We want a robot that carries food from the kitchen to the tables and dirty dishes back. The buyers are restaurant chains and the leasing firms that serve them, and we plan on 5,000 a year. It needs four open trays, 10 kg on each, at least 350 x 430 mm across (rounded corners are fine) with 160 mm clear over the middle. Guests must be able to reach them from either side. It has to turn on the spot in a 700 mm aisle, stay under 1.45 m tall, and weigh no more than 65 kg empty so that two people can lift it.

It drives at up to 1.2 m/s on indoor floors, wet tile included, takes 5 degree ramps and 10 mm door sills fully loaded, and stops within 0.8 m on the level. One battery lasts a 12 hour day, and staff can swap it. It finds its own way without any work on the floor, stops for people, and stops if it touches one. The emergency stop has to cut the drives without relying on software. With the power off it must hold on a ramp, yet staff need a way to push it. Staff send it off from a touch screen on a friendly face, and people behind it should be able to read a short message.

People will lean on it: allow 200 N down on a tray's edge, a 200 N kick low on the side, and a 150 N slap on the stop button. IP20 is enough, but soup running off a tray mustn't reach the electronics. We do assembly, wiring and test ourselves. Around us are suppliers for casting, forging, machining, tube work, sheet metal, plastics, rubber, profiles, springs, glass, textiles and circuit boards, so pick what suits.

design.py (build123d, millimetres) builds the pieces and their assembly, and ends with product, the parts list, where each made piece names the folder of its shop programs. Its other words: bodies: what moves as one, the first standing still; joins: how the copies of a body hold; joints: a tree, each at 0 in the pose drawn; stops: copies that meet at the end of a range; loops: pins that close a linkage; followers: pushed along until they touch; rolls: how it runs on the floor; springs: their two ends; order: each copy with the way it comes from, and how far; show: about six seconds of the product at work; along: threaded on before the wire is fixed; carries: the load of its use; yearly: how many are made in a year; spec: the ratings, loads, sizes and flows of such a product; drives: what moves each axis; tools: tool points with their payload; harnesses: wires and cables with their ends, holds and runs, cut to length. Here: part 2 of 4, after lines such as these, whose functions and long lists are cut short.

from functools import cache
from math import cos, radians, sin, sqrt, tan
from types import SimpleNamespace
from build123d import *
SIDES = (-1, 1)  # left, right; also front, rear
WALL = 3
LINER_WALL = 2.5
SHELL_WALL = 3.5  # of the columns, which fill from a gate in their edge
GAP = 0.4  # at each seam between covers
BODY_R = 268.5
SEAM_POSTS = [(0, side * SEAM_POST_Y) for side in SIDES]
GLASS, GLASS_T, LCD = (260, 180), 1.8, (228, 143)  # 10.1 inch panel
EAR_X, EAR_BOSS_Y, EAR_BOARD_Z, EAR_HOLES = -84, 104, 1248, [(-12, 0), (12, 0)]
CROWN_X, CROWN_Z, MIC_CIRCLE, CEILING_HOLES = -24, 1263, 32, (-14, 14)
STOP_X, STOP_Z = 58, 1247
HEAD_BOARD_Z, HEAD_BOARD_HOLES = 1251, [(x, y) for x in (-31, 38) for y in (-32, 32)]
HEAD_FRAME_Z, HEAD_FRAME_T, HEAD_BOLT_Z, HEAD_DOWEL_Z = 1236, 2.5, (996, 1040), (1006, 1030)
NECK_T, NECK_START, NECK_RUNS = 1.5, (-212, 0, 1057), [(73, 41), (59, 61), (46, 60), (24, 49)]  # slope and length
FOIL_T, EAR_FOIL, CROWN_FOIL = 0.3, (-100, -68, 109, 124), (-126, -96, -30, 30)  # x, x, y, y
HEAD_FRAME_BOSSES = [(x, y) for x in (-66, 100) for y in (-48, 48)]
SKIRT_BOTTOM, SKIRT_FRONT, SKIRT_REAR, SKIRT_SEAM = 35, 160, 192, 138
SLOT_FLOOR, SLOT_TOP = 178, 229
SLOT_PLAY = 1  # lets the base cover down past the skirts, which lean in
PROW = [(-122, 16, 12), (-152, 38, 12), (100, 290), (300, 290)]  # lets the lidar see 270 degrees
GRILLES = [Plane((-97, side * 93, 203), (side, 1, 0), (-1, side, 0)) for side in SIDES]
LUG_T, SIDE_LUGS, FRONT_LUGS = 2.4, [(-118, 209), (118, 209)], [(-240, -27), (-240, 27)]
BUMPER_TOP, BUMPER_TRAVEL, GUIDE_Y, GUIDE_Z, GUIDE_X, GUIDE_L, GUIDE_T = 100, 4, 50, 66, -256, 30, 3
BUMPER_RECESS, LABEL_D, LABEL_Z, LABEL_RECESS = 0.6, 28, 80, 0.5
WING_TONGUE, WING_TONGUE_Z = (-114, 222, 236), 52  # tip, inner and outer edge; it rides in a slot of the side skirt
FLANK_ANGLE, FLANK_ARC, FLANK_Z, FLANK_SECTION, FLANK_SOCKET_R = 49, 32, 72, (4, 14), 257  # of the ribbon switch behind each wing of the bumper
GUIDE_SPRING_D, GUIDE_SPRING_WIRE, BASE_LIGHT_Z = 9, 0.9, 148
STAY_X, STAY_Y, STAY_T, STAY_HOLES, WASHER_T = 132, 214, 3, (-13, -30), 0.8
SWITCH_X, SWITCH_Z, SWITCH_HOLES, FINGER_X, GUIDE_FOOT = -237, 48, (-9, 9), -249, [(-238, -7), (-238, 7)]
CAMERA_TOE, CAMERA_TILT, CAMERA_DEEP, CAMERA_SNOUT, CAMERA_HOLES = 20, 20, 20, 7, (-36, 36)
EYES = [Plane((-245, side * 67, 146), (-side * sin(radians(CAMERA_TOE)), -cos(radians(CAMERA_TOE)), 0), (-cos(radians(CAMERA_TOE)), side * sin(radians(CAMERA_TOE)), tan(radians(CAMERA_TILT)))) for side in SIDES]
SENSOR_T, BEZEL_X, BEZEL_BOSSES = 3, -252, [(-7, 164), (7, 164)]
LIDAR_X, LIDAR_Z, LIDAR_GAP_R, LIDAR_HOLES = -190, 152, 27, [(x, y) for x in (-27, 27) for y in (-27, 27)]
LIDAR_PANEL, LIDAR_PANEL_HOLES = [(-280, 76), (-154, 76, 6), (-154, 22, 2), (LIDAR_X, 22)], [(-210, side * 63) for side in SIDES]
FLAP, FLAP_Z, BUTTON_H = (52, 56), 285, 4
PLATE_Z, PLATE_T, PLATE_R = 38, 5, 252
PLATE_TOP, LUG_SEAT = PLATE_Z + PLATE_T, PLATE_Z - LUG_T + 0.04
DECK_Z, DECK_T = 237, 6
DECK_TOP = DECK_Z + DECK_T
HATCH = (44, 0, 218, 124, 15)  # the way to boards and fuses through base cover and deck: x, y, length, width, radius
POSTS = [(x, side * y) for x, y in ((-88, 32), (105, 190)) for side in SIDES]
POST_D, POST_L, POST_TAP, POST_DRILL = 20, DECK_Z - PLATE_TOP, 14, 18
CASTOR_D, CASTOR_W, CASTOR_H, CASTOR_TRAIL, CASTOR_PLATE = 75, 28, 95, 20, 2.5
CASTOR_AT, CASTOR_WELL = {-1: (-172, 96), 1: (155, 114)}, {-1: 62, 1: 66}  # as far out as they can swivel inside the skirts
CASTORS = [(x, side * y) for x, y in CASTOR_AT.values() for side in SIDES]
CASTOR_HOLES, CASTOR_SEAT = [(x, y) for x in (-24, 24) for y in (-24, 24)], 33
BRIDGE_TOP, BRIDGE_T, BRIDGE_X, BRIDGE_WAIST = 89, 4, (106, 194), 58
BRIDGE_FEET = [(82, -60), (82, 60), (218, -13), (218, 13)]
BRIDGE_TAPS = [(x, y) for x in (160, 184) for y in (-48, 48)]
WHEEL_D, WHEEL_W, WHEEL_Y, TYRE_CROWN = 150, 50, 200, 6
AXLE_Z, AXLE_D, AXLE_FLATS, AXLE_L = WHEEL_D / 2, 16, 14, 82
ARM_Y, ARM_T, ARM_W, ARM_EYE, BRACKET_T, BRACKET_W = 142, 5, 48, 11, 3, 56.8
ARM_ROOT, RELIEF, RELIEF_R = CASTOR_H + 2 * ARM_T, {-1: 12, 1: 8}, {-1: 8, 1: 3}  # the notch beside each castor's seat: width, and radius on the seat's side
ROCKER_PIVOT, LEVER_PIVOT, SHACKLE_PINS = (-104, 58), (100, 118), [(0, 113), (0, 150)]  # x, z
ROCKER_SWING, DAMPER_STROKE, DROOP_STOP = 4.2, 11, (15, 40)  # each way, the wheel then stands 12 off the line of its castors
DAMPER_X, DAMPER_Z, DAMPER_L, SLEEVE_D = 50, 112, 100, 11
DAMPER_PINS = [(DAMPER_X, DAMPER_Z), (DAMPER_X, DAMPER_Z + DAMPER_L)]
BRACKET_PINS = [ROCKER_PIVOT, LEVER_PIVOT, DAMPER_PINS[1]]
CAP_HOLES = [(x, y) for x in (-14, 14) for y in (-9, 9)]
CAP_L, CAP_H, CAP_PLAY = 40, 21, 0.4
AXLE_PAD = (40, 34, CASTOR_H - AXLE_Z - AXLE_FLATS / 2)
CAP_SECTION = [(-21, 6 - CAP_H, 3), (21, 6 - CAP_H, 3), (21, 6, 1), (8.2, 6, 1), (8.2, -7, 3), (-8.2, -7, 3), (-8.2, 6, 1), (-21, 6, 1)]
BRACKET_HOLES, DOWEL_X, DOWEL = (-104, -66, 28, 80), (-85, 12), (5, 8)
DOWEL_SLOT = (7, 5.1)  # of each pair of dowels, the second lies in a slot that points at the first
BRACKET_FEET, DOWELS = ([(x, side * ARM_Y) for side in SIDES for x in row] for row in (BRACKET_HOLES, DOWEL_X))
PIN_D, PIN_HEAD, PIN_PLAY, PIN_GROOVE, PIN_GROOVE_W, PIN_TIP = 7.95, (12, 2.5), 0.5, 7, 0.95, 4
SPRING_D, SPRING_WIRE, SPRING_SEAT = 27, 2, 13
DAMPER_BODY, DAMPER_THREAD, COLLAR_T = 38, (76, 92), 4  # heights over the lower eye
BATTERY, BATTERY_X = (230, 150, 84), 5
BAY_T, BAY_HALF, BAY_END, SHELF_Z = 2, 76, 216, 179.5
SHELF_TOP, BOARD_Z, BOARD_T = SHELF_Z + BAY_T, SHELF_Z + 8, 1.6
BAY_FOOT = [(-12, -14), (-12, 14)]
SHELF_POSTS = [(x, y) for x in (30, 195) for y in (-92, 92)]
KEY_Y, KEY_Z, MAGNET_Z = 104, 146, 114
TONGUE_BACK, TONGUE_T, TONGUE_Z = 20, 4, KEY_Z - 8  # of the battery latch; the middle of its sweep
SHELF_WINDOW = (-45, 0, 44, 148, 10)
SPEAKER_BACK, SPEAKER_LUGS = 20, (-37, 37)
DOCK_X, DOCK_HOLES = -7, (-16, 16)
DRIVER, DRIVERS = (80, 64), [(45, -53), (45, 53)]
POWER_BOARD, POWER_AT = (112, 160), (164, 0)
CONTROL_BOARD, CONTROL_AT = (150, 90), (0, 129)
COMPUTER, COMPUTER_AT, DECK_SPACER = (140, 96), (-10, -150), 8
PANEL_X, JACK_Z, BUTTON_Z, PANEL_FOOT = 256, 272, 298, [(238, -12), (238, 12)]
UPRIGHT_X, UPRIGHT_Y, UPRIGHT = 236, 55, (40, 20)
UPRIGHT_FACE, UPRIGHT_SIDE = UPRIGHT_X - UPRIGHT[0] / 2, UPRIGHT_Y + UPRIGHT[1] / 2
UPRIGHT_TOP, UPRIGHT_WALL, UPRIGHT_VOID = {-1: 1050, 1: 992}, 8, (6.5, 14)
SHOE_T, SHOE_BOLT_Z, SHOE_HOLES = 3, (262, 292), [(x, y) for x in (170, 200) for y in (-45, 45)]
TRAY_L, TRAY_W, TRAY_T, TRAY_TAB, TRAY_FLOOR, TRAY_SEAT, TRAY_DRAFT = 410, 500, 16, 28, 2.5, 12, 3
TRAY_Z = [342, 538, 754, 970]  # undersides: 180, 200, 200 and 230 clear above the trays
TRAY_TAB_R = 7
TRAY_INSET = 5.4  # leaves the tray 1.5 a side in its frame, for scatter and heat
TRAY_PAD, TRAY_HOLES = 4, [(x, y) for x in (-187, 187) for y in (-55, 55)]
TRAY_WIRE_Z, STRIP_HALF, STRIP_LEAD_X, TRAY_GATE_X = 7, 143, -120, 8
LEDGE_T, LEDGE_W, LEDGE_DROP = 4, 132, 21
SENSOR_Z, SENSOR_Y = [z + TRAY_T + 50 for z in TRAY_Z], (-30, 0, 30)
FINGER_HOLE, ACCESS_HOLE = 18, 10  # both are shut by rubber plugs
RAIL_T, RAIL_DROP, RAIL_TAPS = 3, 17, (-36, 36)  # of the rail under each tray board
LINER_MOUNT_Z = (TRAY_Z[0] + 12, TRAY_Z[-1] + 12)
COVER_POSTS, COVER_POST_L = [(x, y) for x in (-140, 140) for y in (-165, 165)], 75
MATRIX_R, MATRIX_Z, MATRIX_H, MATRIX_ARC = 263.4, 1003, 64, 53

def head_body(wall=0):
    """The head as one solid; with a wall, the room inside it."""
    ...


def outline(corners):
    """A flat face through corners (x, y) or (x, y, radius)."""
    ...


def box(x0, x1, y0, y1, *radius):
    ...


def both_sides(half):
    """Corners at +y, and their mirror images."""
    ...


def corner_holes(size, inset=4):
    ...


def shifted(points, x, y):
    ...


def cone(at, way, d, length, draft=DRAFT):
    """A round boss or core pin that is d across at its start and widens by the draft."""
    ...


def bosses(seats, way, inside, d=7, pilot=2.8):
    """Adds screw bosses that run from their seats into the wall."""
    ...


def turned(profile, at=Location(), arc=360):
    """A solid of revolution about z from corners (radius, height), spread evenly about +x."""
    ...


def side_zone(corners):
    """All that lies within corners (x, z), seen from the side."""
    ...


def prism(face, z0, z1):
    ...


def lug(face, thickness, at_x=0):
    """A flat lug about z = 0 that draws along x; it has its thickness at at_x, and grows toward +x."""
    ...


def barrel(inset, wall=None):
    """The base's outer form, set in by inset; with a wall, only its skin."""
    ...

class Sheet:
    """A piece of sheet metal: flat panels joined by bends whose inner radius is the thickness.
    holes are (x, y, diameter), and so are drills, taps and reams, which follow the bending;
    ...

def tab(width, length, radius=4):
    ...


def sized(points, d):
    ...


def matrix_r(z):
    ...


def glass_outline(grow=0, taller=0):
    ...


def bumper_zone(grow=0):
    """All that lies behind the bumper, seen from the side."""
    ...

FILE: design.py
@cache
def make_bumper():
    profile = [(267, SKIRT_BOTTOM), (273, 42, 10), (275, 54, 4), (272, BUMPER_TOP)]
    centre, (tip, inner, outer) = Location((-6, 0, 0), 180), WING_TONGUE
    with BuildPart() as bumper:
        add(turned(profile + [(r - WALL, z + (68 - z) / 100, *more) for r, z, *more in profile[::-1]], centre, 160))
        add(bumper_zone(0.1), mode=Mode.INTERSECT)
        inside = turned([(0, SKIRT_BOTTOM), *((r - WALL / 2, z) for r, z, *_ in profile), (0, BUMPER_TOP)], centre, 170)
        bosses([(GUIDE_X, side * GUIDE_Y, GUIDE_Z) for side in SIDES], (-1, 0, 0), inside, 12, 6)  # for M5 heat-set inserts
        finger = Plane((FINGER_X, 0, SWITCH_Z), (0, 1, 0), (-1, 0, 0)) * Face.make_rect(8, 2)
        heel = Plane((-PLATE_R - BUMPER_TRAVEL, 0, PLATE_TOP - 1), (0, 1, 0), (-1, 0, 0)) * Face.make_rect(24, 2)  # meets the chassis plate
        add([Solid.extrude_taper(finger, (-34, 0, 0), -0.5) & inside, Solid.extrude_taper(heel, (-20.5, 0, 0), -0.5)])
        add([Location((tip, 0, WING_TONGUE_Z), 180) * lug(outline([(0, side * inner, 3), (70, side * (inner - 2)), (70, side * (outer + 2)), (0, side * outer, 3)]), 2) & inside for side in SIDES])
    return bumper.part


def grille_pins(grille, length=8):
    return [cone(grille.from_local_coords((7 * i, 6 * j, -5)), grille.z_dir, 3.5, length) for i in range(-4, 5) for j in range(-3, 4)]


def lidar_panel_room(grow=0):
    plan = outline(both_sides(LIDAR_PANEL))
    return prism(offset(plan, grow, mode=Mode.PRIVATE).face() if grow else plan, SLOT_FLOOR - LINER_WALL, SLOT_FLOOR) & barrel(WALL + SLOT_PLAY)


@cache
def make_lidar_panel():  # it comes out through the slot, and bares the screws of lidar and camera bezel
    with BuildPart() as panel:
        add(lidar_panel_room())
        add([cone((x, y, SLOT_FLOOR), (0, 0, -1), d, LINER_WALL) for x, y, d in [(LIDAR_X, 0, 2 * LIDAR_GAP_R), *sized(LIDAR_PANEL_HOLES, 4)]], mode=Mode.SUBTRACT)
    return panel.part


@cache
def make_base_cover(openings=True):
    floor = SLOT_FLOOR - LINER_WALL
    with BuildPart() as cover:
        with Locations((0, 0, SLOT_FLOOR - LINER_WALL / 2)):
            Box(560, 560, LINER_WALL)
        with BuildSketch(Plane.XY.offset(floor)):
            add(outline(both_sides(PROW)))
        extrude(amount=SLOT_TOP - floor, taper=2)
        with BuildSketch(Plane.XY.offset(floor)):
            add(outline(both_sides(PROW)))
            offset(amount=-LINER_WALL)
        extrude(amount=SLOT_TOP - SLOT_FLOOR, taper=2, mode=Mode.SUBTRACT)
        add(barrel(WALL + SLOT_PLAY), mode=Mode.INTERSECT)
        with BuildSketch(Plane.XY.offset(floor)):
            with Locations((LIDAR_X, 0)):
                Circle(LIDAR_GAP_R)
            with Locations(*POSTS):
                Circle(POST_D / 2 + 1)
            with Locations(*SHELF_POSTS):
                Circle(2.25)
            with Locations(*access_holes()):
                Circle(5)
            with Locations(HATCH[:2]):
                RectangleRounded(*HATCH[2:])
        extrude(amount=60, mode=Mode.SUBTRACT)
        for x, y in LIDAR_PANEL_HOLES:  # lugs under the lidar panel
            add(prism(outline(box(x - 9, x + 9, y * 0.88, y * 1.35, 4)), floor - 2, floor))
            add(cone((x, y, floor - 7), (0, 0, 1), 7, 5))
            add(cone((x, y, floor - 7), (0, 0, 1), 2.7, 7), mode=Mode.SUBTRACT)
        if openings:
            add(lidar_panel_room(GAP) + Pos(-5, 0) * lidar_panel_room(GAP), mode=Mode.SUBTRACT)
            add([pin for grille in GRILLES for pin in grille_pins(grille)], mode=Mode.SUBTRACT)
    return cover.part


# ---------------------------------------------------------------- Trays


def tray_outline(inset):
    a, b, crown = TRAY_L / 2 - inset, TRAY_W / 2 - inset, 620 - inset
    with BuildSketch() as tray:
        Rectangle(2 * a, 2 * b + 10)
        for side in SIDES:
            with Locations((0, side * (b - crown))):
                Circle(crown, mode=Mode.INTERSECT)
        fillet(tray.vertices(), 135 - inset)
    return tray.face() if tray.face().normal_at().Z > 0 else -tray.face()


def tray_form(inset, z0, z1, draft=TRAY_DRAFT):
    """The tray frame's drafted outside between two heights, set in by inset."""
    top = tray_outline(inset + (TRAY_TAB - z1) * tan(radians(TRAY_DRAFT)))
    return Pos(0, 0, z1) * Rot(180, 0, 0) * Solid.extrude_taper(top, (0, 0, z1 - z0), draft)


@cache
def make_tray_frame(drilled=True):
    with BuildPart() as frame:
        add(tray_form(0, 0, TRAY_TAB))
        fillet(frame.edges().group_by(Axis.Z)[0], 2)
        hollow = tray_form(WALL, TRAY_FLOOR, TRAY_TAB)
        add(hollow.fillet(1, hollow.edges().group_by(Axis.Z)[0]), mode=Mode.SUBTRACT)
        with BuildSketch(Plane.XY.offset(TRAY_TAB)):  # the rim stands up at both ends and in the middle of each side
            with GridLocations(290, 470, 2, 2):
                Rectangle(200, 200)
        extrude(amount=TRAY_T - 1 - TRAY_TAB, taper=20, mode=Mode.SUBTRACT)
        fillet(frame.edges().group_by(Axis.Z)[-1].filter_by(lambda edge: edge.geom_type == GeomType.LINE and edge.length < 2 * WALL), TRAY_TAB_R)
        for count, pitch, size in (((1, 4), (0, 100), (320, 2.6)), ((3, 1), (100, 0), (2.6, 400))):  # ribs
            with BuildSketch(Plane.XY.offset(TRAY_FLOOR)):
                with GridLocations(*pitch, *count):
                    Rectangle(*size)
            extrude(amount=TRAY_SEAT - TRAY_FLOOR, taper=TRAY_DRAFT)
        add([cone((x, y, TRAY_PAD), (0, 0, -1), 11, TRAY_PAD - TRAY_FLOOR, 20) for x, y in TRAY_HOLES])
        add([cone((x, y, 0), (0, 0, 1), 4.5, TRAY_PAD, 2) for x, y in TRAY_HOLES], mode=Mode.SUBTRACT)
        # A finger pushes the tray out by the soft plugs in these, and without them a key reaches the tub cover's screws
        add([cone((x, y, 0), (0, 0, 1), FINGER_HOLE, TRAY_FLOOR, TRAY_DRAFT) for x, y in COVER_POSTS], mode=Mode.SUBTRACT)
        if drilled:
            add([Solid.make_cylinder(d / 2, 18, Plane(at, z_dir=way)) for at, way, d in tray_wire_holes()], mode=Mode.SUBTRACT)
    return frame.part


def strip_lead(side):
    """Where a light strip's lead passes the rim of its frame; z looks inward."""
    rim = tray_outline(1).outer_wire()
    at = rim.closest_points(Vertex(STRIP_LEAD_X, side * 235, 0))[0]
    along = rim.tangent_at(rim.param_at_point(at))
    return Plane(at + Vector(0, 0, TRAY_WIRE_Z), z_dir=Vector(along.Y, -along.X) * (1 if along.X * side > 0 else -1))


@cache
def tray_wire_holes():
    return [((-TRAY_L / 2 - 2, 0, TRAY_WIRE_Z), (1, 0, 0), 6), *((tuple(lead.offset(-3).origin), tuple(lead.z_dir), 5) for lead in map(strip_lead, SIDES))]


@cache
def make_tray():
    with BuildPart() as tray:
        extrude(Pos(0, 0, TRAY_SEAT - 1) * tray_outline(TRAY_INSET), TRAY_T - TRAY_SEAT + 1.5, taper=2)
        extrude(Pos(0, 0, TRAY_SEAT - 1) * tray_outline(TRAY_INSET + 2.6), 1, taper=10, mode=Mode.SUBTRACT)
        add(cone((TRAY_GATE_X, 0, TRAY_SEAT - 1), (0, 0, 1), 5, 1))  # where the sprue is cut off
        add(tray_form(TRAY_INSET + 1.6, TRAY_T - 1.5, TRAY_T + 0.5, 30), mode=Mode.SUBTRACT)
    return tray.part


def tray_mat_sheet():
    sheet = Sheet(1.5)
    sheet.panel(tray_outline(TRAY_INSET + 3.8), Pos(0, 0, TRAY_T - sheet.t))
    return sheet


@cache
def make_tray_mat():
    return tray_mat_sheet().folded()


# ---------------------------------------------------------------- Chassis


def plate_taps():
    bridges = [(end * x, y) for end in SIDES for x, y in BRIDGE_FEET]
    lugs = [(x, side * y) for side in SIDES for x, y in SIDE_LUGS] + FRONT_LUGS
    guides = [(x, side * GUIDE_Y + y) for side in SIDES for x, y in GUIDE_FOOT]
    return bridges, lugs, guides, [(SWITCH_X, y) for y in SWITCH_HOLES]


def chassis_plate_sheet():
    bridges, lugs, guides, switch = plate_taps()
    with BuildSketch() as plate:
        Circle(PLATE_R)
        with Locations(*((0, side * (WHEEL_Y + WHEEL_W / 2)) for side in SIDES)):  # open, so that a motor draws out sideways
            RectangleRounded(WHEEL_D + 8, 2 * WHEEL_W + 8, 10, mode=Mode.SUBTRACT)
        with Locations((PLATE_R, 0)):  # for fingers behind the battery cover
            RectangleRounded(52, 36, 8, mode=Mode.SUBTRACT)
        for x, y in CASTORS:
            with Locations((x, y)):
                Circle(CASTOR_WELL[1 if x > 0 else -1], mode=Mode.SUBTRACT)
        fillet(plate.vertices().filter_by(lambda corner: Vector(corner).length > PLATE_R - 0.1), 3)
    sheet, buffers = Sheet(PLATE_T), [(DAMPER_X, side * ARM_Y) for side in SIDES]
    sheet.panel(plate.face(), Pos(0, 0, PLATE_Z), holes=sized(POSTS, 6.6) + sized(guides, 4.5),
                taps=sized(bridges + BRACKET_FEET, 5) + sized(lugs + buffers + stay_feet() + BAY_FOOT, 4) + sized(switch, 3), reams=sized(DOWELS, DOWEL[0]))
    return sheet


def stay_feet():
    return [(end * STAY_X, side * (STAY_Y + y)) for side in SIDES for end in SIDES for y in STAY_HOLES]


def skirt_stay_sheet():
    """Backs the skirt against kicks; the skirt's magnet holds on its face at y = 0."""
    sheet, half, foot, face = Sheet(STAY_T), 9, 31, 20
    edge, high = -2 * sheet.t, MAGNET_Z + face / 2 - PLATE_TOP - 2 * sheet.t
    base = sheet.panel([(-half, edge - foot), (half, edge - foot, 4), (half, edge, 4), (-half, edge)], Pos(0, 0, PLATE_TOP), holes=[(0, y, 4.5) for y in STAY_HOLES])
    web = sheet.flange(base, (-half, edge - foot / 2), 180, foot, 90, [(-foot / 2, 0), (foot / 2, 0), (foot / 2, high), (2, high, 4), (-foot / 2, 12, 10)])
    sheet.flange(web, (foot / 2, high - face / 2), 0, face, 90, tab(face, 2 * half))
    return sheet


def base_bridge_sheet():
    """Stands between a pair of castors, and carries the sensor bracket in front, the battery bay behind."""
    sheet, (x0, x1) = Sheet(BRIDGE_T), BRIDGE_X
    leg = BRIDGE_TOP - PLATE_TOP - 4 * sheet.t
    top = sheet.panel(both_sides([(x0, 76), (122, 76, 4), (122, BRIDGE_WAIST, 6), (x1, BRIDGE_WAIST, 6)]), Pos(0, 0, BRIDGE_TOP - sheet.t), holes=sized(shifted(LIDAR_HOLES[:2], -LIDAR_X, 0), 5), taps=sized(BRIDGE_TAPS, 4))
    for x, heading, width, feet in ((x0, 180, 32, BRIDGE_FEET[:1]), (x0, 180, 32, BRIDGE_FEET[1:2]), (x1, 0, 46, BRIDGE_FEET[2:])):
        y = sum(v for _, v in feet) / len(feet)
        down = sheet.flange(top, (x, y), heading, width, -90, leg)
        sheet.flange(down, (0, leg), 90, width, 90, tab(width, 22), holes=[(v - y, abs(u - x) - 3 * sheet.t, 5.5) for u, v in feet])
    return sheet


def side_cheek(sheet, web, x0, x1, width, angle, side, cheek, **cuts):
    """Bends a cheek from one of the web's long edges. The cheek and its cuts are given as seen from the side, in x and z."""
    start, way = web.at.position.Z + (2 * sheet.t if angle > 0 else -sheet.t), 1 if angle > 0 else -1
    local = lambda rows: [(side * (x - (x0 + x1) / 2), way * (z - start), *more) for x, z, *more in rows]
    sheet.flange(web, ((x0 + x1) / 2, side * (width / 2 - 2 * sheet.t)), side * 90, x1 - x0, angle, local(cheek), **{kind: local(rows) for kind, rows in cuts.items()})


def channel(sheet, web, x0, x1, width, angle, cheek, **cuts):
    for side in SIDES:
        side_cheek(sheet, web, x0, x1, width, angle, side, cheek, **cuts)


def suspension_bracket_sheet():
    """Its front ears carry the rocker; the tower carries the lever and the damper's upper eye."""
    sheet, (x, z), (u, v), (_, top) = Sheet(BRACKET_T), ROCKER_PIVOT, LEVER_PIVOT, DAMPER_PINS[1]
    x0, x1, half, root, low = x - ARM_EYE, 90, BRACKET_W / 2 - 2 * sheet.t, PLATE_TOP + 2 * sheet.t, 54
    web = sheet.panel(box(x0, x1, -half, half), Pos(0, 0, PLATE_TOP), holes=[*((x, 0, 5.5) for x in BRACKET_HOLES), (DAMPER_X, 0, DROOP_STOP[0] + 2)],
                      windows=[(DOWEL_X[1], 0, *DOWEL_SLOT, DOWEL[0] / 2)], reams=[(DOWEL_X[0], 0, DOWEL[0])])
    tower = [(x1, 78, 20), (u + 12, v - 14, 20), (u + 12, v + 14, 20), (DAMPER_X + 13, top + 12, 10), (DAMPER_X - 13, top + 12, 10), (DAMPER_X - 13, top - 14, 20), (DAMPER_X + 14, 142, 20), (DAMPER_X + 8, low, 10)]
    ear = [(x + 32, low, 10), (x + 9, z + ARM_EYE, 10), (x0, z + ARM_EYE, 10)]
    channel(sheet, web, x0, x1, BRACKET_W, 90, [(x0, root), (x1, root), *tower, *ear], reams=sized(BRACKET_PINS, 8))
    return sheet


def castor_arm(end, side, start, cheek, reams, drills=()):
    """A channel that runs from start to the seat of a castor, which lies inboard; its outer cheek runs on beside the seat.
    cheek: the corners that both cheeks share, from start onward."""
    sheet, (x, y), half = Sheet(ARM_T), CASTOR_AT[end], ARM_W / 2 - 2 * ARM_T
    y, near, far = y - ARM_Y, x - end * CASTOR_SEAT, x + end * CASTOR_SEAT
    short, long, handed = near - end * RELIEF[end], x + end * ARM_EYE, lambda rows: [(u, side * v, *more) for u, v, *more in rows]
    plan = [(start, half), (long, half), (far, y + CASTOR_SEAT, 6), (far, y - CASTOR_SEAT, 6), (near, y - CASTOR_SEAT, 6), (near, 3.5 - half, RELIEF_R[end]), (short, 3.5 - half, 3), (short, -half), (start, -half)]
    web = sheet.panel(handed(plan), Pos(0, 0, CASTOR_H), drills=drills, reams=sized(handed(shifted(CASTOR_HOLES, x, y)), 6))
    for hand, stop in ((-side, short), (side, long)):
        side_cheek(sheet, web, *sorted((start, stop)), ARM_W, 90, hand, [(start, ARM_ROOT), *cheek, (stop, SHACKLE_PINS[0][1] + ARM_EYE, 6), (stop, ARM_ROOT)], reams=reams)
    return sheet


def rocker_sheet(side):
    tail = DAMPER_X + 12
    return castor_arm(-1, side, tail, [(tail, SHACKLE_PINS[0][1] + ARM_EYE, 10)], [(*SHACKLE_PINS[0], 10), (*DAMPER_PINS[0], 8)], sized(CAP_HOLES, 6.6))


def lever_sheet(side):
    """Its cheeks reach forward over the rocker's tail, past the damper on both sides."""
    (x, z), (u, v), start = SHACKLE_PINS[1], LEVER_PIVOT, DAMPER_X + 26
    nose = [(start, 128, 10), (start - 12, z - ARM_EYE, 10), (x - ARM_EYE, z - ARM_EYE, 10), (x - ARM_EYE, z + ARM_EYE, 10), (start - 20, z + ARM_EYE, 30), (u, v + 16, 30)]
    return castor_arm(1, side, start, nose, [(x, z, 10), (u, v, 10)])


def pivot_lug_sheet():
    """MIG welded under the rocker. The pivot lies low, so that a step lifts the castor and doesn't jam it."""
    sheet, (x, z) = Sheet(BRACKET_T), ROCKER_PIVOT
    x0, x1, half, root = x - 22, x + 30, ARM_W / 2 - 2 * sheet.t, CASTOR_H - 2 * sheet.t
    web = sheet.panel(box(x0, x1, -half, half), Pos(0, 0, CASTOR_H - sheet.t))
    channel(sheet, web, x0, x1, ARM_W, -90, [(x0, root), (x1, root), (x1, root - 11, 6), (x + 6, z - 10, 9), (x - 7, z - 10, 9), (x0, root - 11, 6)], reams=[(x, z, 10)])
    return sheet


def shackle_sheet():
    """A stirrup over the lever's nose; a key passes its back to the axle's screws."""
    sheet, ((_, low), (_, high)), back, eye = Sheet(BRACKET_T), SHACKLE_PINS, 8, 10
    half, root = BRACKET_W / 2 - 2 * sheet.t, high + 13
    web = sheet.panel(box(-back, back, -half, half), Pos(0, 0, root + sheet.t))
    channel(sheet, web, -back, back, BRACKET_W, -90, [(-back, root), (back, root), (eye, high, 10), (eye, low - eye, 9), (-eye, low - eye, 9), (-eye, high, 10)], reams=sized(SHACKLE_PINS, 8))
    return sheet


@cache
def make_axle_cap():
    """Lies between the shoulders of the axle's flats and presses these on the pad, with 1 mm left to draw; its screws take 3.5 N m."""
    with BuildPart() as cap:
        with BuildSketch(Plane.XZ):
            add(outline(CAP_SECTION))
        extrude(amount=CAP_L / 2, both=True)
        with Locations(*CAP_HOLES):
            Hole(3)
    return cap.part


@cache
def make_axle_pad():
    """The upper half of the axle's clamp, under the rocker."""
    with BuildPart() as pad:
        Box(*AXLE_PAD)
        with Locations(*CAP_HOLES):
            Hole(3.3)
    return pad.part


def pin_profile(grip):
    (across_head, high), end = PIN_HEAD, -grip - PIN_TIP
    return [(0, high), (across_head / 2 - 0.4, high), (across_head / 2, high - 0.4), (across_head / 2, 0), (PIN_D / 2, 0), (PIN_D / 2, end + 0.6), (PIN_D / 2 - 0.6, end), (0, end)]


def pin(grip):
    """A headed pin for 8 mm bushes, with the groove for a DIN 6799 clip."""
    groove = -grip - PIN_PLAY
    with BuildPart() as piece:
        add(turned(pin_profile(grip)))
        add(turned(box(PIN_GROOVE / 2, PIN_D, groove - PIN_GROOVE_W, groove)), mode=Mode.SUBTRACT)
    return piece.part


@cache
def make_long_pin():
    return pin(BRACKET_W)


@cache
def make_short_pin():
    return pin(ARM_W)


def tube(outer, inner, length):
    with BuildPart() as piece:
        with BuildSketch():
            Circle(outer / 2)
            Circle(inner / 2, mode=Mode.SUBTRACT)
        extrude(amount=length)
    return piece.part


@cache
def make_suspension_spring():
    return tube(SPRING_D, SPRING_D - 2 * SPRING_WIRE, DAMPER_L - 2 * SPRING_SEAT)


@cache
def make_bumper_spring():
    return tube(GUIDE_SPRING_D, GUIDE_SPRING_D - 2 * GUIDE_SPRING_WIRE, GUIDE_L - GUIDE_T)

def bumper_bracket_sheet():
    """Screwed from below at the plate's rim, where a hex key reaches while the robot stands: bumper and front skirt come off as one."""
    sheet, half = Sheet(GUIDE_T), 14
    bend = GUIDE_X + GUIDE_L - 2 * sheet.t
    foot = sheet.panel([(bend, -half), (bend, half), (bend - 13, half, 4), (bend - 13, -half, 4)], Pos(0, 0, PLATE_TOP), taps=sized(GUIDE_FOOT, 4))
    sheet.flange(foot, (bend, 0), 0, 2 * half, 90, tab(2 * half, 27, 8), holes=[(0, GUIDE_Z - PLATE_TOP - 2 * sheet.t, 6.4)])
    return sheet


def sensor_bracket_sheet():
    sheet, back, wing, angle = Sheet(SENSOR_T), -148, 84, 90 + CAMERA_TILT
    setback = 2 * sheet.t * tan(radians(angle / 2))
    seat = EYES[1].offset(-CAMERA_DEEP)
    up = (seat.origin.Z - BRIDGE_TOP) / seat.y_dir.Z
    bend = seat.origin - seat.y_dir * up - Vector(seat.z_dir.X, seat.z_dir.Y).normalized() * setback
    inner, outer = (tuple(bend + seat.x_dir * way * wing / 2)[:2] for way in (1, -1))
    nose = BEZEL_X + 2 * sheet.t
    foot = sheet.panel(both_sides([(nose, 18), inner, outer, (-211, outer[1] - 4, 3), (-211, BRIDGE_WAIST, 4), (back, BRIDGE_WAIST, 5)]), Pos(0, 0, BRIDGE_TOP), holes=[(-x, y, 4.5) for x, y in BRIDGE_TAPS], taps=sized(shifted(LIDAR_HOLES, LIDAR_X, 0), 3))
    for side in SIDES:
        sheet.flange(foot, (bend.X, side * bend.Y), 180 - side * CAMERA_TOE, wing, angle, tab(wing, up - setback + 12), windows=[(0, up - setback, 18, 12, 4)], taps=[(x, up - setback, 3) for x in CAMERA_HOLES])
    root = BRIDGE_TOP + 2 * sheet.t
    sheet.flange(foot, (nose, 0), 180, 26, 90, tab(26, BEZEL_BOSSES[0][1] - root + 7), holes=[(y, z - root, 4) for y, z in BEZEL_BOSSES])
    return sheet


def battery_bay_sheet():
    sheet = Sheet(BAY_T)
    x0, x1, half = BATTERY_X, BAY_END - 2 * sheet.t, BAY_HALF - sheet.t
    root, middle, length = BRIDGE_TOP + 2 * sheet.t, (x0 + x1) / 2, x1 - x0
    high, leg, ear = SHELF_Z - root - 2 * sheet.t, BRIDGE_TOP - PLATE_TOP - 3 * sheet.t, 132
    floor = sheet.panel(box(x0, x1, -half, half), Pos(0, 0, BRIDGE_TOP), holes=sized(BRIDGE_TAPS, 4.5))
    for side in SIDES:
        vent, slot = (side * -12, high / 2, 140, 44, 10), (middle - BAY_END + TONGUE_BACK, TONGUE_Z - root, TONGUE_T + 3, 42, 2)
        wall = sheet.flange(floor, (middle, side * half), side * 90, length, 90, high, windows=[vent] + [slot] * (side < 0))
        out, flats = BAY_HALF + 2 * sheet.t, (20.2, 20.2) if side < 0 else (19.2, 16.2)  # latch and key switch can't turn in their cut-outs
        sheet.flange(wall, (0, high), 90, length - 10, -90, tab(length - 10, 21), reams=[(side * (x - middle), y - out, 5.4) for x, y in SHELF_POSTS if y > 0])
        sheet.flange(wall, (side * length / 2, ear - root), 90 - 90 * side, 66, -90, tab(66, 42), windows=[(side * (ear - KEY_Z), KEY_Y - out, *flats, 4)])
    down = sheet.flange(floor, (x0, 0), 180, 48, -90, leg)
    sheet.flange(down, (0, leg), 90, 48, 90, tab(48, 19), holes=[(y, x0 - 3 * sheet.t - x, 4.5) for x, y in BAY_FOOT])
    return sheet


def speaker_place(grille):
    at = grille.offset(-SPEAKER_BACK).origin
    return Location(Plane((at.X, at.Y, SHELF_TOP), grille.z_dir, (0, 0, 1)))


def shelf_spots():
    boards = [p for at in DRIVERS for p in shifted(corner_holes(DRIVER), *at)] + shifted(corner_holes(POWER_BOARD), *POWER_AT)
    return boards, [tuple((speaker_place(grille) * Pos(0, y)).position)[:2] for grille in GRILLES for y in SPEAKER_LUGS]


def access_holes():
    """Through deck and base cover, over the board screws that the hatch doesn't bare."""
    return [(x, y) for x, y in shelf_spots()[0] if abs(y) > HATCH[3] / 2]


def board_shelf_sheet():
    sheet, (boards, speakers) = Sheet(BAY_T), shelf_spots()
    holes = sized(POSTS[:2], POST_D + 2) + sized(SHELF_POSTS + [(DOCK_X, y) for y in DOCK_HOLES], 4.5) + [(DOCK_X, 0, 16)]
    sheet.panel(both_sides([(-115, 58, 5), (-60, 113, 5), (-40, 113, 5), (-28, 102, 5), (222, 102, 10)]), Pos(0, 0, SHELF_Z), holes=holes,
                windows=[SHELF_WINDOW, (*POWER_AT, 76, 120, 10)], reams=sized(boards + speakers, 4.2))
    return sheet


@cache
def make_post():
    with BuildPart() as post:
        Cylinder(POST_D / 2, POST_L, align=(Align.CENTER, Align.CENTER, Align.MIN))
        chamfer(post.edges().filter_by(GeomType.CIRCLE), 0.5)
        add([turned([(0, 0), (3, 0), (3, POST_TAP), (2.5, POST_TAP), (2.5, POST_DRILL - 1.5), (0, POST_DRILL)], at) for at in (Location(), Pos(0, 0, POST_L) * Rot(180, 0, 0))], mode=Mode.SUBTRACT)
    return post.part


def deck_spots():
    return [(end * x, y) for end in SIDES for x, y in SHOE_HOLES], shifted(corner_holes(CONTROL_BOARD), *CONTROL_AT) + shifted(corner_holes(COMPUTER), *COMPUTER_AT)


def deck_sheet():
    """What liquid gets this far runs off at the rim, outside the base; the hatch has a raised edge."""
    sheet, (shoes, boards) = Sheet(DECK_T), deck_spots()
    sheet.panel(Face(Wire.make_circle(BODY_R - SHELL_WALL - 1.5)), Pos(0, 0, DECK_Z), holes=sized(POSTS, 6.6) + sized(access_holes(), ACCESS_HOLE), windows=[HATCH], taps=sized(shoes, 5) + sized(COVER_POSTS + SEAM_POSTS + PANEL_FOOT, 4) + sized(boards, 3))
    return sheet


def socket_panel_sheet():
    sheet = Sheet(BAY_T)
    bend, root = PANEL_X - 2 * sheet.t, DECK_TOP + 2 * sheet.t
    foot = sheet.panel([(bend, -20), (bend, 20), (bend - 22, 20, 4), (bend - 22, -20, 4)], Pos(0, 0, DECK_TOP), holes=sized(PANEL_FOOT, 4.5))
    sheet.flange(foot, (bend, 0), 0, 40, 90, tab(40, BUTTON_Z - root + 15), holes=[(0, JACK_Z - root, 20.2), (0, BUTTON_Z - root, 16.2)])
    return sheet


# ---------------------------------------------------------------- Frame of columns and head


def column_shoe_sheet():
    sheet, x0, x1 = Sheet(SHOE_T), 158, UPRIGHT_FACE - 4
    root, top, end = DECK_TOP + 2 * sheet.t, SHOE_BOLT_Z[1] + 11, UPRIGHT_X + 14
    web = sheet.panel(box(x0, x1, sheet.t - UPRIGHT_SIDE, UPRIGHT_SIDE - sheet.t), Pos(0, 0, DECK_TOP), holes=sized(SHOE_HOLES, 5.5))
    cheek = [(x0, root), (x1, root), (x1 + 3, root + 3), (end, root + 3, 4), (end, top, 4), (x1, top, 4), (x0, root + 13, 4)]
    channel(sheet, web, x0, x1, 2 * (UPRIGHT_SIDE + sheet.t), 90, cheek, holes=[(UPRIGHT_X, z, 6.6) for z in SHOE_BOLT_Z])
    return sheet


def upright_holes(end):
    """Tapped holes of an upright: mouth, direction, size and depth."""
    face = [(z - LEDGE_DROP, 5) for z in TRAY_Z] + [(z, 4) for z in LINER_MOUNT_Z] + [(z - RAIL_DROP, 4) for z in SENSOR_Z if end < 0]
    holes = [((-end * UPRIGHT[0] / 2, 0, z - DECK_TOP), (end, 0, 0), d, UPRIGHT_WALL) for z, d in face]
    holes += [((0, -UPRIGHT[1] / 2, z - DECK_TOP), (0, 1, 0), 6, UPRIGHT[1]) for z in SHOE_BOLT_Z + HEAD_BOLT_Z * (end < 0)]
    return holes + [((0, 0, UPRIGHT_TOP[end] - DECK_TOP), (0, 0, -1), 4, 10)] * (end > 0)


def upright_dowel_holes():
    return [((0, -UPRIGHT[1] / 2, z - DECK_TOP), (0, 1, 0), DOWEL[0], UPRIGHT[1]) for z in HEAD_DOWEL_Z]


def upright_section():
    with BuildSketch() as section:
        RectangleRounded(*UPRIGHT, 1.5)
        with GridLocations(UPRIGHT[0] - 2 * UPRIGHT_WALL - UPRIGHT_VOID[0], 0, 2, 1):
            RectangleRounded(*UPRIGHT_VOID, 1.5, mode=Mode.SUBTRACT)
    return section.face()


def upright(end):
    with BuildPart() as piece:
        extrude(upright_section(), UPRIGHT_TOP[end] - DECK_TOP)
        add([Solid.make_cylinder(d / 2, depth, Plane(at, z_dir=way)) for at, way, d, depth in upright_holes(end) + upright_dowel_holes() * (end < 0)], mode=Mode.SUBTRACT)
        if end > 0:
            add(turned([(0, 0), (1.65, 0), (1.65, -12), (0, -13)], Pos(0, 0, UPRIGHT_TOP[end] - DECK_TOP)), mode=Mode.SUBTRACT)
    return piece.part


@cache
def make_front_upright():
    return upright(-1)


@cache
def make_rear_upright():
    return upright(1)


def tray_ledge_sheet():
    sheet = Sheet(LEDGE_T)
    bend, half = UPRIGHT_FACE - 2 * sheet.t, LEDGE_W / 2
    top = sheet.panel([(bend, -half), (bend, half), (bend - 30, half, 6), (bend - 30, -half, 6)], Pos(0, 0, -sheet.t), taps=sized(TRAY_HOLES[2:], 4))
    sheet.flange(top, (bend, 0), 0, LEDGE_W, -90, tab(LEDGE_W, 24), holes=[(side * UPRIGHT_Y, LEDGE_DROP - 2 * sheet.t, 5.5) for side in SIDES])
    return sheet


def board_rail_sheet():
    """Spans the front uprights; its tray board comes out forward between them."""
    sheet = Sheet(RAIL_T)
    sheet.panel(box(-UPRIGHT_Y - 7, UPRIGHT_Y + 7, -7, 7, 3), holes=[(side * UPRIGHT_Y, 0, 4.5) for side in SIDES], taps=[(x, 0, 3) for x in RAIL_TAPS])
    return sheet


def head_frame_sheet():
    sheet, x0, x1 = Sheet(HEAD_FRAME_T), -76, 110
    half, root, foot = UPRIGHT_SIDE - sheet.t, HEAD_FRAME_Z - 2 * sheet.t, HEAD_BOLT_Z[0] - 10
    holes = sized(HEAD_FRAME_BOSSES, 4) + [(CROWN_X, 0, 15), (STOP_X, 0, 34), *((CROWN_X, y, 3.4) for y in CEILING_HOLES)]
    web = sheet.panel(box(x0, x1, -half, half), Pos(0, 0, HEAD_FRAME_Z - sheet.t), holes=holes)
    cheek = [(x1, root), (x0, root), (-130, 1222, 20), (-205, 1140, 40), (-250, 1065, 20), (-250, foot, 4), (-217, foot, 4), (-215, 1035, 40), (-196, 1097, 60), (-164, 1150, 60), (-122, 1194, 60), (-65, 1219, 60), (x1, 1219, 4)]
    channel(sheet, web, x0, x1, 2 * (UPRIGHT_SIDE + sheet.t), -90, cheek, holes=[(-UPRIGHT_X, z, 6.6) for z in HEAD_BOLT_Z],
            windows=[(-UPRIGHT_X, HEAD_DOWEL_Z[1], *DOWEL_SLOT[::-1], DOWEL[0] / 2)], reams=[(-UPRIGHT_X, HEAD_DOWEL_Z[0], DOWEL[0])])
    return sheet


def neck_plate_sheet():
    """Stitch welded (TIG) between the head frame's cheeks, it makes a channel of the neck."""
    sheet, width = Sheet(NECK_T), 2 * UPRIGHT_SIDE
    (slope, length), *runs = NECK_RUNS
    panel, edge, heading = sheet.panel(box(0, length, -width / 2, width / 2)), (length, 0), 0
    for next_slope, length in runs:
        panel = sheet.flange(panel, edge, heading, width, next_slope - slope, length)
        slope, edge, heading = next_slope, (0, length), 90
    return sheet


@cache
def make_neck_plate():
    return neck_plate_sheet().folded()


@cache
def make_chassis_plate():
    return chassis_plate_sheet().folded()


@cache
def make_skirt_stay():
    return skirt_stay_sheet().folded()


@cache
def make_board_rail():
    return board_rail_sheet().folded()


@cache
def make_base_bridge():
    return base_bridge_sheet().folded()


@cache
def make_suspension_bracket():
    return suspension_bracket_sheet().folded()


@cache
def make_right_rocker():
    return rocker_sheet(1).folded()


@cache
def make_left_rocker():
    return mirror(make_right_rocker(), Plane.XZ)


@cache
def make_right_lever():
    return lever_sheet(1).folded()


@cache
def make_left_lever():
    return mirror(make_right_lever(), Plane.XZ)


@cache
def make_pivot_lug():
    return pivot_lug_sheet().folded()


@cache
def make_shackle():
    return shackle_sheet().folded()


@cache
def make_bumper_bracket():
    return bumper_bracket_sheet().folded()


@cache
def make_sensor_bracket():
    return sensor_bracket_sheet().folded()


@cache
def make_battery_bay():
    return battery_bay_sheet().folded()


@cache
def make_board_shelf():
    return board_shelf_sheet().folded()


@cache
def make_deck():
    return deck_sheet().folded()


@cache
def make_socket_panel():
    return socket_panel_sheet().folded()


@cache
def make_column_shoe():
    return column_shoe_sheet().folded()


@cache
def make_tray_ledge():
    return tray_ledge_sheet().folded()


@cache
def make_head_frame():
    return head_frame_sheet().folded()


# ---------------------------------------------------------------- Circuit boards

BOARDS = {  # outline (x0, x1, y0, y1) and holes
    "power": ((-POWER_BOARD[0] / 2, POWER_BOARD[0] / 2, -POWER_BOARD[1] / 2, POWER_BOARD[1] / 2), sized(corner_holes(POWER_BOARD), 3.2)),
    "driver": ((-DRIVER[0] / 2, DRIVER[0] / 2, -DRIVER[1] / 2, DRIVER[1] / 2), sized(corner_holes(DRIVER), 3.2)),
    "control": ((-CONTROL_BOARD[0] / 2, CONTROL_BOARD[0] / 2, -CONTROL_BOARD[1] / 2, CONTROL_BOARD[1] / 2), sized(corner_holes(CONTROL_BOARD), 3.2)),
    "head": ((-68, 43, -38, 38), sized(HEAD_BOARD_HOLES, 3.2) + [(0, 0, 18)]),
    "ear": ((-17, 17, -13, 30), sized(EAR_HOLES, 3.2)),
    "tray": ((-44, 44, -22, 12), [(x, -RAIL_DROP, 3.2) for x in RAIL_TAPS]),
}


def bare_board(name):
    size, holes = BOARDS[name]
    with BuildPart() as board:
        with BuildSketch():
            add(outline(box(*size, 2)))
        extrude(amount=BOARD_T)
        for x, y, d in holes:
            with Locations((x, y)):
                Hole(d / 2)
    return board.part


@cache
def make_power_board():
    return bare_board("power")


@cache
def make_driver_board():
    return bare_board("driver")


@cache
def make_control_board():
    return bare_board("control")


@cache
def make_head_board():
    return bare_board("head")


@cache
def make_ear_board():
    return bare_board("ear")


@cache
def make_tray_board():
    return bare_board("tray")


# ---------------------------------------------------------------- Bought units


def round_piece(profile):
    with BuildPart() as piece:
        with BuildSketch(Plane.XZ):
            add(outline(profile))
        revolve(axis=Axis.Z)
    return piece.part


def steps(*rows):
    """The profile of a stepped round from rows (diameter, from, to) that follow each other."""
    return [(0, rows[0][1]), *((d / 2, z) for d, *span in rows for z in span), (0, rows[-1][2])]


def slab(x0, x1, y0, y1, z0, z1, *radius, mode=Mode.ADD):
    extrude(Pos(0, 0, z0) * outline(box(x0, x1, y0, y1, *radius)), z1 - z0, (0, 0, 1), mode=mode)


# The hub motor turns about its own z


@cache
def make_motor_axle():
    with BuildPart() as axle:
        add(turned(steps((AXLE_D, -AXLE_L, -26), (17, -26, -13), (22, -13, 12), (17, 12, 21))))
        chamfer(axle.edges().sort_by(Axis.Z)[0], 0.8)
        for side in SIDES:
            slab(-9, 9, side * AXLE_FLATS / 2, side * 9, *(ARM_Y - WHEEL_Y + end * (CAP_L + CAP_PLAY) / 2 for end in SIDES), mode=Mode.SUBTRACT)
        add(turned(steps((9, -AXLE_L, -8))), mode=Mode.SUBTRACT)
    return axle.part


@cache
def make_motor_stator():
    with BuildPart() as stator:
        add(turned([(11, -4), (16, -4), (16, -1), (32, -1), (32, -11), (54, -11), (54, 11), (32, 11), (32, 2), (16, 2), (16, 8), (11, 8)]))
        with PolarLocations(47, 24):
            Box(18, 4, 22, mode=Mode.SUBTRACT)
    return stator.part


@cache
def make_motor_winding():
    with BuildPart() as winding:
        add([turned(box(38, 51, side * 11, side * 17, 2)) for side in SIDES])
        with PolarLocations(44.5, 24):
            Box(8, 3.6, 24)
    return winding.part


@cache
def make_motor_encoder():
    return round_piece(box(11, 29, -9, -7.4))


@cache
def make_motor_brake():  # springs press its lining on the hub's inner face; drawn released
    return round_piece([(23, 2), (31, 2), (31, 12), (36, 12), (36, 20.7), (23, 20.7)])


@cache
def make_motor_bearing():  # 6003-2RS
    return round_piece(box(8.5, 17.45, -5, 5, 0.3))


@cache
def make_motor_magnets():
    with BuildPart() as ring:
        add(turned(box(54.6, 61, -11, 11)))
        with PolarLocations(55, 20):
            Box(5, 1.5, 22, mode=Mode.SUBTRACT)
    return ring.part


@cache
def make_motor_hub():
    return round_piece([(0, 25), (65, 25, 2), (65, -21), (61, -21), (61, 21), (22, 21), (22, 12), (17.5, 12), (17.5, 22.1), (0, 22.1)])


@cache
def make_motor_cover():
    with BuildPart() as cover:
        add(turned([(9, -25), (65, -25, 2), (65, -21), (61, -21), (61, -19), (58, -19), (58, -22), (22, -22), (22, -13), (17.5, -13), (17.5, -23.1), (9, -23.1)]))
        with Locations((0, 0, -25.5)), PolarLocations(59.5, 6):
            Cylinder(2.7, 2)
    return cover.part


@cache
def make_tyre():
    with BuildPart() as tyre:
        with BuildSketch(Plane.XZ) as section:
            with BuildLine():
                tread = ThreePointArc((WHEEL_D / 2 - TYRE_CROWN, -WHEEL_W / 2), (WHEEL_D / 2, 0), (WHEEL_D / 2 - TYRE_CROWN, WHEEL_W / 2))
                Polyline(tread @ 1, (65, 23), (65, -23), tread @ 0)
            make_face()
            fillet(section.vertices().group_by(Axis.X)[-1], 2)
        revolve(axis=Axis.Z)
        add([turned(box(WHEEL_D / 2 - 2.5, WHEEL_D, z - 1, z + 1)) for z in (-8, 8)], mode=Mode.SUBTRACT)
    return tyre.part


@cache
def make_castor_plate():
    with BuildPart() as plate:
        slab(-30, 30, -30, 30, CASTOR_H - CASTOR_PLATE, CASTOR_H, 6)
        add(turned(steps((10, CASTOR_H - 14, CASTOR_H - 9), (42, CASTOR_H - 9, CASTOR_H - CASTOR_PLATE))))
        with Locations(*((x, y, CASTOR_H) for x, y in CASTOR_HOLES)):
            Hole(3.3)
    return plate.part


@cache
def make_castor_fork():
    axle, crown, race, half = CASTOR_D / 2, CASTOR_H - 17, CASTOR_H - 9.1, CASTOR_W / 2 + 1.5
    with BuildPart() as fork:
        with BuildSketch(Plane.XZ):
            add(outline([(-14, crown + 2), (CASTOR_TRAIL - 6, axle - 9, 7), (CASTOR_TRAIL + 11, axle - 9, 7), (16, crown + 2)]))
        extrude(amount=half + 2.5, both=True)
        slab(-30, 50, -half, half, 0, crown, mode=Mode.SUBTRACT)
        add(turned([(0, crown), (21, crown), (21, race), (5.05, race), (5.05, crown + 2.5), (0, crown + 2.5)]))
        with Locations((CASTOR_TRAIL, 0, axle)):
            Cylinder(4, 2 * half + 8, rotation=(90, 0, 0))
    return fork.part


@cache
def make_castor_wheel():
    half = [(4.05, CASTOR_W / 2 + 1.3), (9, CASTOR_W / 2 + 1.3), (11, 7), (CASTOR_D / 2 - 13, 7), (CASTOR_D / 2 - 11, CASTOR_W / 2), (CASTOR_D / 2, CASTOR_W / 2, 8)]
    return round_piece(both_sides(half))


def damper_end(profile, eye_z):
    """The eye is small enough to pass spring and collar; its sleeve goes in after them."""
    with BuildPart() as end:
        add(turned(profile))
        with Locations(Pos(0, 0, eye_z) * Rot(90, 0, 0)):
            Cylinder(8, 12)
            Hole(SLEEVE_D / 2)
    return end.part


@cache
def make_damper_rod():
    return damper_end(steps((10, 6, 10), (31, 10, SPRING_SEAT), (22, SPRING_SEAT, 15), (8, 15, 62)), 0)


@cache
def make_damper_body():
    low, high = DAMPER_THREAD
    return damper_end([(0, 82), (4.05, 82), (4.05, DAMPER_BODY), *steps((20, DAMPER_BODY, low), (22, low, high), (10, high, high + 2))[1:]], DAMPER_L)


@cache
def make_spring_collar():
    with BuildPart() as collar:
        add(tube(31, 22, COLLAR_T))
        with PolarLocations(15.5, 4):  # for a hook spanner
            Box(3, 4, 3 * COLLAR_T, mode=Mode.SUBTRACT)
    return collar.part


@cache
def damper_sleeve(room):
    half = room / 2 - 0.3
    return round_piece([(4.02, -half), (SLEEVE_D / 2 - 0.4, -half), (SLEEVE_D / 2, 0.4 - half), (SLEEVE_D / 2, half - 0.4), (SLEEVE_D / 2 - 0.4, half), (4.02, half)])


@cache
def make_bump_stop():
    top = DAMPER_BODY - DAMPER_STROKE
    return round_piece([(4, 15), (10, 15), (8, top), (4, top)])


@cache
def make_droop_stop():
    return round_piece(steps((4, -8, 0), (DROOP_STOP[0], 0, DROOP_STOP[1])))


@cache
def make_bush():  # 8 x 10 x 5.5
    return round_piece([(4.01, 1), (7.5, 1), (7.5, 0), (5, 0), (5, -3.7), (4.7, -4.5), (4.01, -4.5)])


@cache
def make_battery():
    length, width, height = BATTERY
    with BuildPart() as pack:
        slab(0, length, -width / 2, width / 2, 3, height)
        fillet(pack.edges(), 4)
        for side in SIDES:
            slab(4, length - 4, side * 60, side * 70, 0, 3)
        slab(0, 10, -14, 14, 64, 74, mode=Mode.SUBTRACT)  # both poles lie in this pocket; it is off centre, so the pack mates one way only
        extrude(Plane.YZ * outline(box(-16, 16, 62, 76)), 2, taper=45, mode=Mode.SUBTRACT)
        with Locations((BAY_END - TONGUE_BACK - BATTERY_X, -width / 2, TONGUE_Z - BRIDGE_TOP - BAY_T)):  # for the latch
            Box(TONGUE_T + 2, 16, 40, mode=Mode.SUBTRACT)
        with BuildSketch(Plane.YZ.offset(length)):  # the folded handle in its recess, and the gauge
            with Locations((0, 40)):
                RectangleRounded(112, 52, 8)
                RectangleRounded(104, 44, 6, mode=Mode.SUBTRACT)
                RectangleRounded(88, 28, 3)
            with Locations((0, 73)):
                SlotOverall(40, 6)
        extrude(amount=-8, mode=Mode.SUBTRACT)
    return pack.part


@cache
def make_battery_socket():
    face, floor = BATTERY_X - DOCK_X, BRIDGE_TOP + BAY_T - SHELF_Z
    with BuildPart() as socket:
        slab(-12, face, -22, 22, -30, 0, 2)
        slab(face, face + 5, -13.8, 13.8, floor + 64.2, floor + 73.8)
        extrude(socket.faces().sort_by(Axis.X)[-1], 4, taper=20)  # with the pocket's chamfer it finds a pack that is 3.6 off
        with Locations(*((0, y) for y in DOCK_HOLES)):
            Hole(2, 9)
    return socket.part


@cache
def make_lidar():
    with BuildPart() as lidar:
        slab(-32, 32, -32, 32, 0, 4, 5)
        add(turned([(0, 4), (31, 4), (31, 22, 2), (26, 22), (26, 34, 2), (20, 36), (24, 66), (24, 72, 3), (0, 72)]))
        with Locations(*LIDAR_HOLES):
            Hole(1.7)
    return lidar.part


@cache
def make_depth_camera():
    with BuildPart() as camera:
        slab(-41, 41, -10, 10, -CAMERA_DEEP, -CAMERA_SNOUT, 4)
        with BuildSketch():
            SlotOverall(59, 11)
        extrude(amount=-CAMERA_SNOUT)
        with Locations((-20, 0), (-4, 0), (20, 0)):
            Hole(3.5, 0.6)
        with Locations(*((x, 0) for x in CAMERA_HOLES)):
            Hole(1.7)
        slab(-4.2, 4.2, -1.3, 1.3, -CAMERA_DEEP, 7 - CAMERA_DEEP, 1.2, mode=Mode.SUBTRACT)  # USB-C socket
    return camera.part


@cache
def make_ceiling_camera():
    with BuildPart() as camera:
        slab(-16, 16, -18, 18, -10, 0, 3)
        add(turned([(0, 0), (7, 0), (7, 28), (5, 28), (4, 27), (0, 28)]))
        with Locations(*((0, y) for y in CEILING_HOLES)):
            Hole(1.5, 6)
    return camera.part


@cache
def make_screen_glass():
    with BuildPart() as glass:
        extrude(glass_outline(), GLASS_T, (0, 0, -1))
        slab(-108.5, 108.5, -68, 68, -GLASS_T, 0, mode=Mode.SUBTRACT)
        with Locations((0, -80)):
            Hole(5.5, 0.5)
    return glass.part


@cache
def make_screen_panel():
    with BuildPart() as panel:
        slab(-108.5, 108.5, -68, 68, -GLASS_T, 0)
        slab(-LCD[0] / 2, LCD[0] / 2, -LCD[1] / 2, LCD[1] / 2, -7, -GLASS_T, 4)
        slab(-40, 40, -10, 40, -14, -7, 3)
    return panel.part


@cache
def make_computer():
    a, b = COMPUTER[0] / 2, COMPUTER[1] / 2
    with BuildPart() as computer:
        slab(-a, a, -b, b, 0, BOARD_T, 3)
        slab(9 - a, a - 9, b - 16, b, BOARD_T, 15)  # row of sockets
        slab(-a, 14 - a, -38, 26, BOARD_T, 15)
        slab(-35, 45, -38, 22, BOARD_T, 20)  # heat sink
        with Locations((5, -8, 14)), GridLocations(0, 6, 1, 9):
            Box(80, 3.5, 12, mode=Mode.SUBTRACT)
        slab(-20, 30, -33, 17, 20, 30, 4)  # fan
        add(turned(box(9, 23, 22, 30), Pos(5, -8)), mode=Mode.SUBTRACT)
        with Locations(*corner_holes(COMPUTER)):
            Hole(1.6)
    return computer.part


@cache
def make_speaker():
    with BuildPart() as speaker:
        slab(-12, 12, -31, 31, 0, 40, 3)
        slab(-5, 5, -42, 42, 0, 4, 3)
        with Locations(*((0, y) for y in SPEAKER_LUGS)):
            Hole(1.7)
        with BuildSketch(Plane.YZ.offset(12)):
            with Locations((0, 20)):
                SlotOverall(54, 32)
        extrude(amount=-3, mode=Mode.SUBTRACT)
    return speaker.part


@cache
def make_led_matrix():
    z0, z1 = MATRIX_Z, MATRIX_Z + MATRIX_H
    with BuildPart() as matrix:
        add(turned([(matrix_r(z0), z0), (matrix_r(z0) + 3, z0), (matrix_r(z1) + 3, z1), (matrix_r(z1), z1)], arc=MATRIX_ARC))
    return matrix.part


@cache
def make_base_light():  # it shines up the inside of the light band
    with BuildPart() as strip:
        add(barrel(WALL + 0.02, 3) & side_zone(box(-170, 170, BASE_LIGHT_Z - 5, BASE_LIGHT_Z + 5)))
        split(bisect_by=Plane.XZ, keep=Keep.BOTTOM)
    return strip.part


@cache
def make_tray_light():
    with BuildPart() as strip:
        add(tray_form(-2.5, 2.5, 10.5) - tray_form(-0.02, 0, TRAY_T))
        slab(-STRIP_HALF, STRIP_HALF, 0, TRAY_W, 0, TRAY_T, mode=Mode.INTERSECT)
    return strip.part


@cache
def make_bumper_switch():
    with BuildPart() as switch:
        slab(-7, 7, -13, 13, 0, 10, 1)
        with Locations(*((0, y) for y in SWITCH_HOLES)):
            Hole(1.7)
        add(Solid.make_cylinder(2.05, 11, Plane((-7, 0, SWITCH_Z - PLATE_TOP), z_dir=(1, 0, 0))), mode=Mode.SUBTRACT)
    return switch.part


@cache
def make_flank_switch():
    thick, wide = FLANK_SECTION
    with BuildPart() as ribbon:
        add(barrel(BUMPER_RECESS - 0.02 - thick) - barrel(BUMPER_RECESS - 0.02))
        add(turned(box(0, 300, FLANK_Z - wide / 2, FLANK_Z + wide / 2), arc=FLANK_ARC), mode=Mode.INTERSECT)
        slab(FLANK_SOCKET_R, FLANK_SOCKET_R + 9, -3.5, 3.5, FLANK_Z - 3, FLANK_Z + 3)
    return ribbon.part


def under_cover(x, y, depth):
    """The point so deep below the head cover's inside."""
    return head_body(WALL).find_intersection_points(Axis((x, y, 1320), (0, 0, -1)))[0][0] - Vector(0, 0, depth)


def touch_foil(area):
    x0, x1, y0, y1 = area
    back = Face.make_surface_from_array_of_points([[under_cover(x0 + (x1 - x0) * i / 8, y0 + (y1 - y0) * j / 4, 0.05) for j in range(5)] for i in range(9)])
    with BuildPart() as foil:
        add(Solid.extrude(back, (0, 0, -FOIL_T)))
    return foil.part


@cache
def make_crown_foil():
    return touch_foil(CROWN_FOIL)


@cache
def make_right_ear_foil():
    return touch_foil(EAR_FOIL)


@cache
def make_left_ear_foil():
    return mirror(make_right_ear_foil(), Plane.XZ)


@cache
def make_switch_plunger():
    return round_piece(steps((4, 0, 10)))


# Panel units: the panel's face is at z = 0


@cache
def make_stop_body():  # the short kind, as IDEC XA
    return round_piece(steps((15, -20, -10), (16, -10, 0), (22, 0, 3), (12, 3, 10)))


@cache
def make_stop_button():
    return round_piece([(0, 13), (6.05, 13), (6.05, 6), (10, 6), (11, 12), (15, 13), (15, 20, 3), (0, 22)])


@cache
def make_pause_button():
    return round_piece(steps((11, -15, -8), (12, -8, 0), (15, 0, 1.5), (10, 1.5, 2.5)))


@cache
def make_power_button():
    return round_piece(steps((15, -22, -10), (16, -10, 0), (19, 0, 2), (13, 2, BUTTON_H)))


@cache
def make_charge_socket():  # GX20: it comes from behind, and its nut from the front
    return round_piece(steps((14, -15.5, -10.5), (20, -10.5, -4.5), (24, -4.5, -BAY_T), (20, -BAY_T, 11), (17, 11, 0.5)))


@cache
def make_key_switch():
    with BuildPart() as switch:
        add(turned(steps((18, -30, -10), (19, -10, 0), (23, 0, 3))))
        for side in SIDES:
            slab(-10, 10, side * 8, side * 10, -30, 0, mode=Mode.SUBTRACT)
        slab(-8, 8, -1, 1, 3, 20)
    return switch.part


@cache
def make_latch_housing():
    with BuildPart() as housing:
        add(turned(box(6.05, 11, TONGUE_T / 2 + 0.1 - TONGUE_BACK, 0)))
        Box(20, 20, 60, mode=Mode.INTERSECT)
        add(turned([(6.05, 0), (14, 0), (14, 2), (12, 4.5), (8.05, 4.5), (8.05, 1), (6.05, 1)]))
    return housing.part


@cache
def make_latch_spindle():
    with BuildPart() as spindle:
        add(turned(steps((12, TONGUE_T / 2 - TONGUE_BACK, 1.1), (16, 1.1, 4.5))))
        slab(-8, 8, -1, 1, 2, 4.5, mode=Mode.SUBTRACT)
    return spindle.part


@cache
def make_latch_tongue():
    with BuildPart() as tongue:
        slab(-9.5, 9.5, -35, 9.5, -TONGUE_BACK - TONGUE_T / 2, TONGUE_T / 2 - TONGUE_BACK, 4)
    return tongue.part


@cache
def hex_nut(d):
    flats, high = {6: (10, 5.2), 12: (14, 2), 16: (19, 2.5), 19: (22, 3), 20: (23, 2), 22: (27, 3)}[d]
    with BuildPart() as nut:
        with BuildSketch():
            RegularPolygon(flats / 2, 6, major_radius=False)
            Circle(d / 2, mode=Mode.SUBTRACT)
        extrude(amount=high)
    return nut.part


@cache
def edge_strip(window, thickness):
    """A U-section pushed over the edge of a cable window."""
    *_, length, width, radius = window
    with BuildPart() as strip:
        slab(-length / 2 - 3, length / 2 + 3, -width / 2 - 3, width / 2 + 3, -1, thickness + 1, radius + 3)
        with BuildSketch():
            Rectangle(length + 8, width + 8)
            RectangleRounded(length, width, radius, mode=Mode.SUBTRACT)
        extrude(amount=thickness, mode=Mode.SUBTRACT)
        slab(1 - length / 2, length / 2 - 1, 1 - width / 2, width / 2 - 1, -1, thickness + 1, radius - 1, mode=Mode.SUBTRACT)
    return strip.part


@cache
def blind_grommet(hole, thickness):
    """A rubber plug with a thin web. It stands 0.2 over its hole all round."""
    r = hole / 2
    return round_piece([(0, -1), (r + 2, -1), (r + 2, 0), (r + 0.2, 0), (r + 0.2, thickness), (r + 1.2, thickness), (r, thickness + 1.5), (r - 1.5, thickness + 1.5), (r - 1.5, -0.4), (0, -0.4)])


# ---------------------------------------------------------------- Standard parts

HEADS = {"ISO7380": {4: (7.6, 2.2), 5: (9.5, 2.75), 6: (10.5, 3.3)}, "ISO4762": {3: (5.5, 3), 6: (10, 6)}, "ISO7045": {3: (5.6, 2.4)}, "TAPPING": {2.9: (5.5, 2.4), 3.5: (6.6, 2.9)}}


@cache
def screw(name):
    kind, size = name.split()
    d, length = map(float, size.lstrip("M").split("x"))
    across_head, high = HEADS[kind][d]
    rim, top = {"ISO7380": (0.2, 0.45), "ISO4762": (0.9, 0.9)}.get(kind, (0.5, 0.6))
    tip = (0.1 * d, 0.8 * d) if kind == "TAPPING" else (0.4 * d, 0.1 * d)
    with BuildPart() as piece:
        add(turned([(0, -length), (tip[0], -length), (d / 2, tip[1] - length), (d / 2, 0), (across_head / 2, 0), (across_head / 2, rim * high), (top * across_head / 2, high), (0, high)]))
        with BuildSketch(Plane.XY.offset(high)):
            RegularPolygon(0.36 * d, 6)
        extrude(amount=-high / 2, mode=Mode.SUBTRACT)
    return piece.part
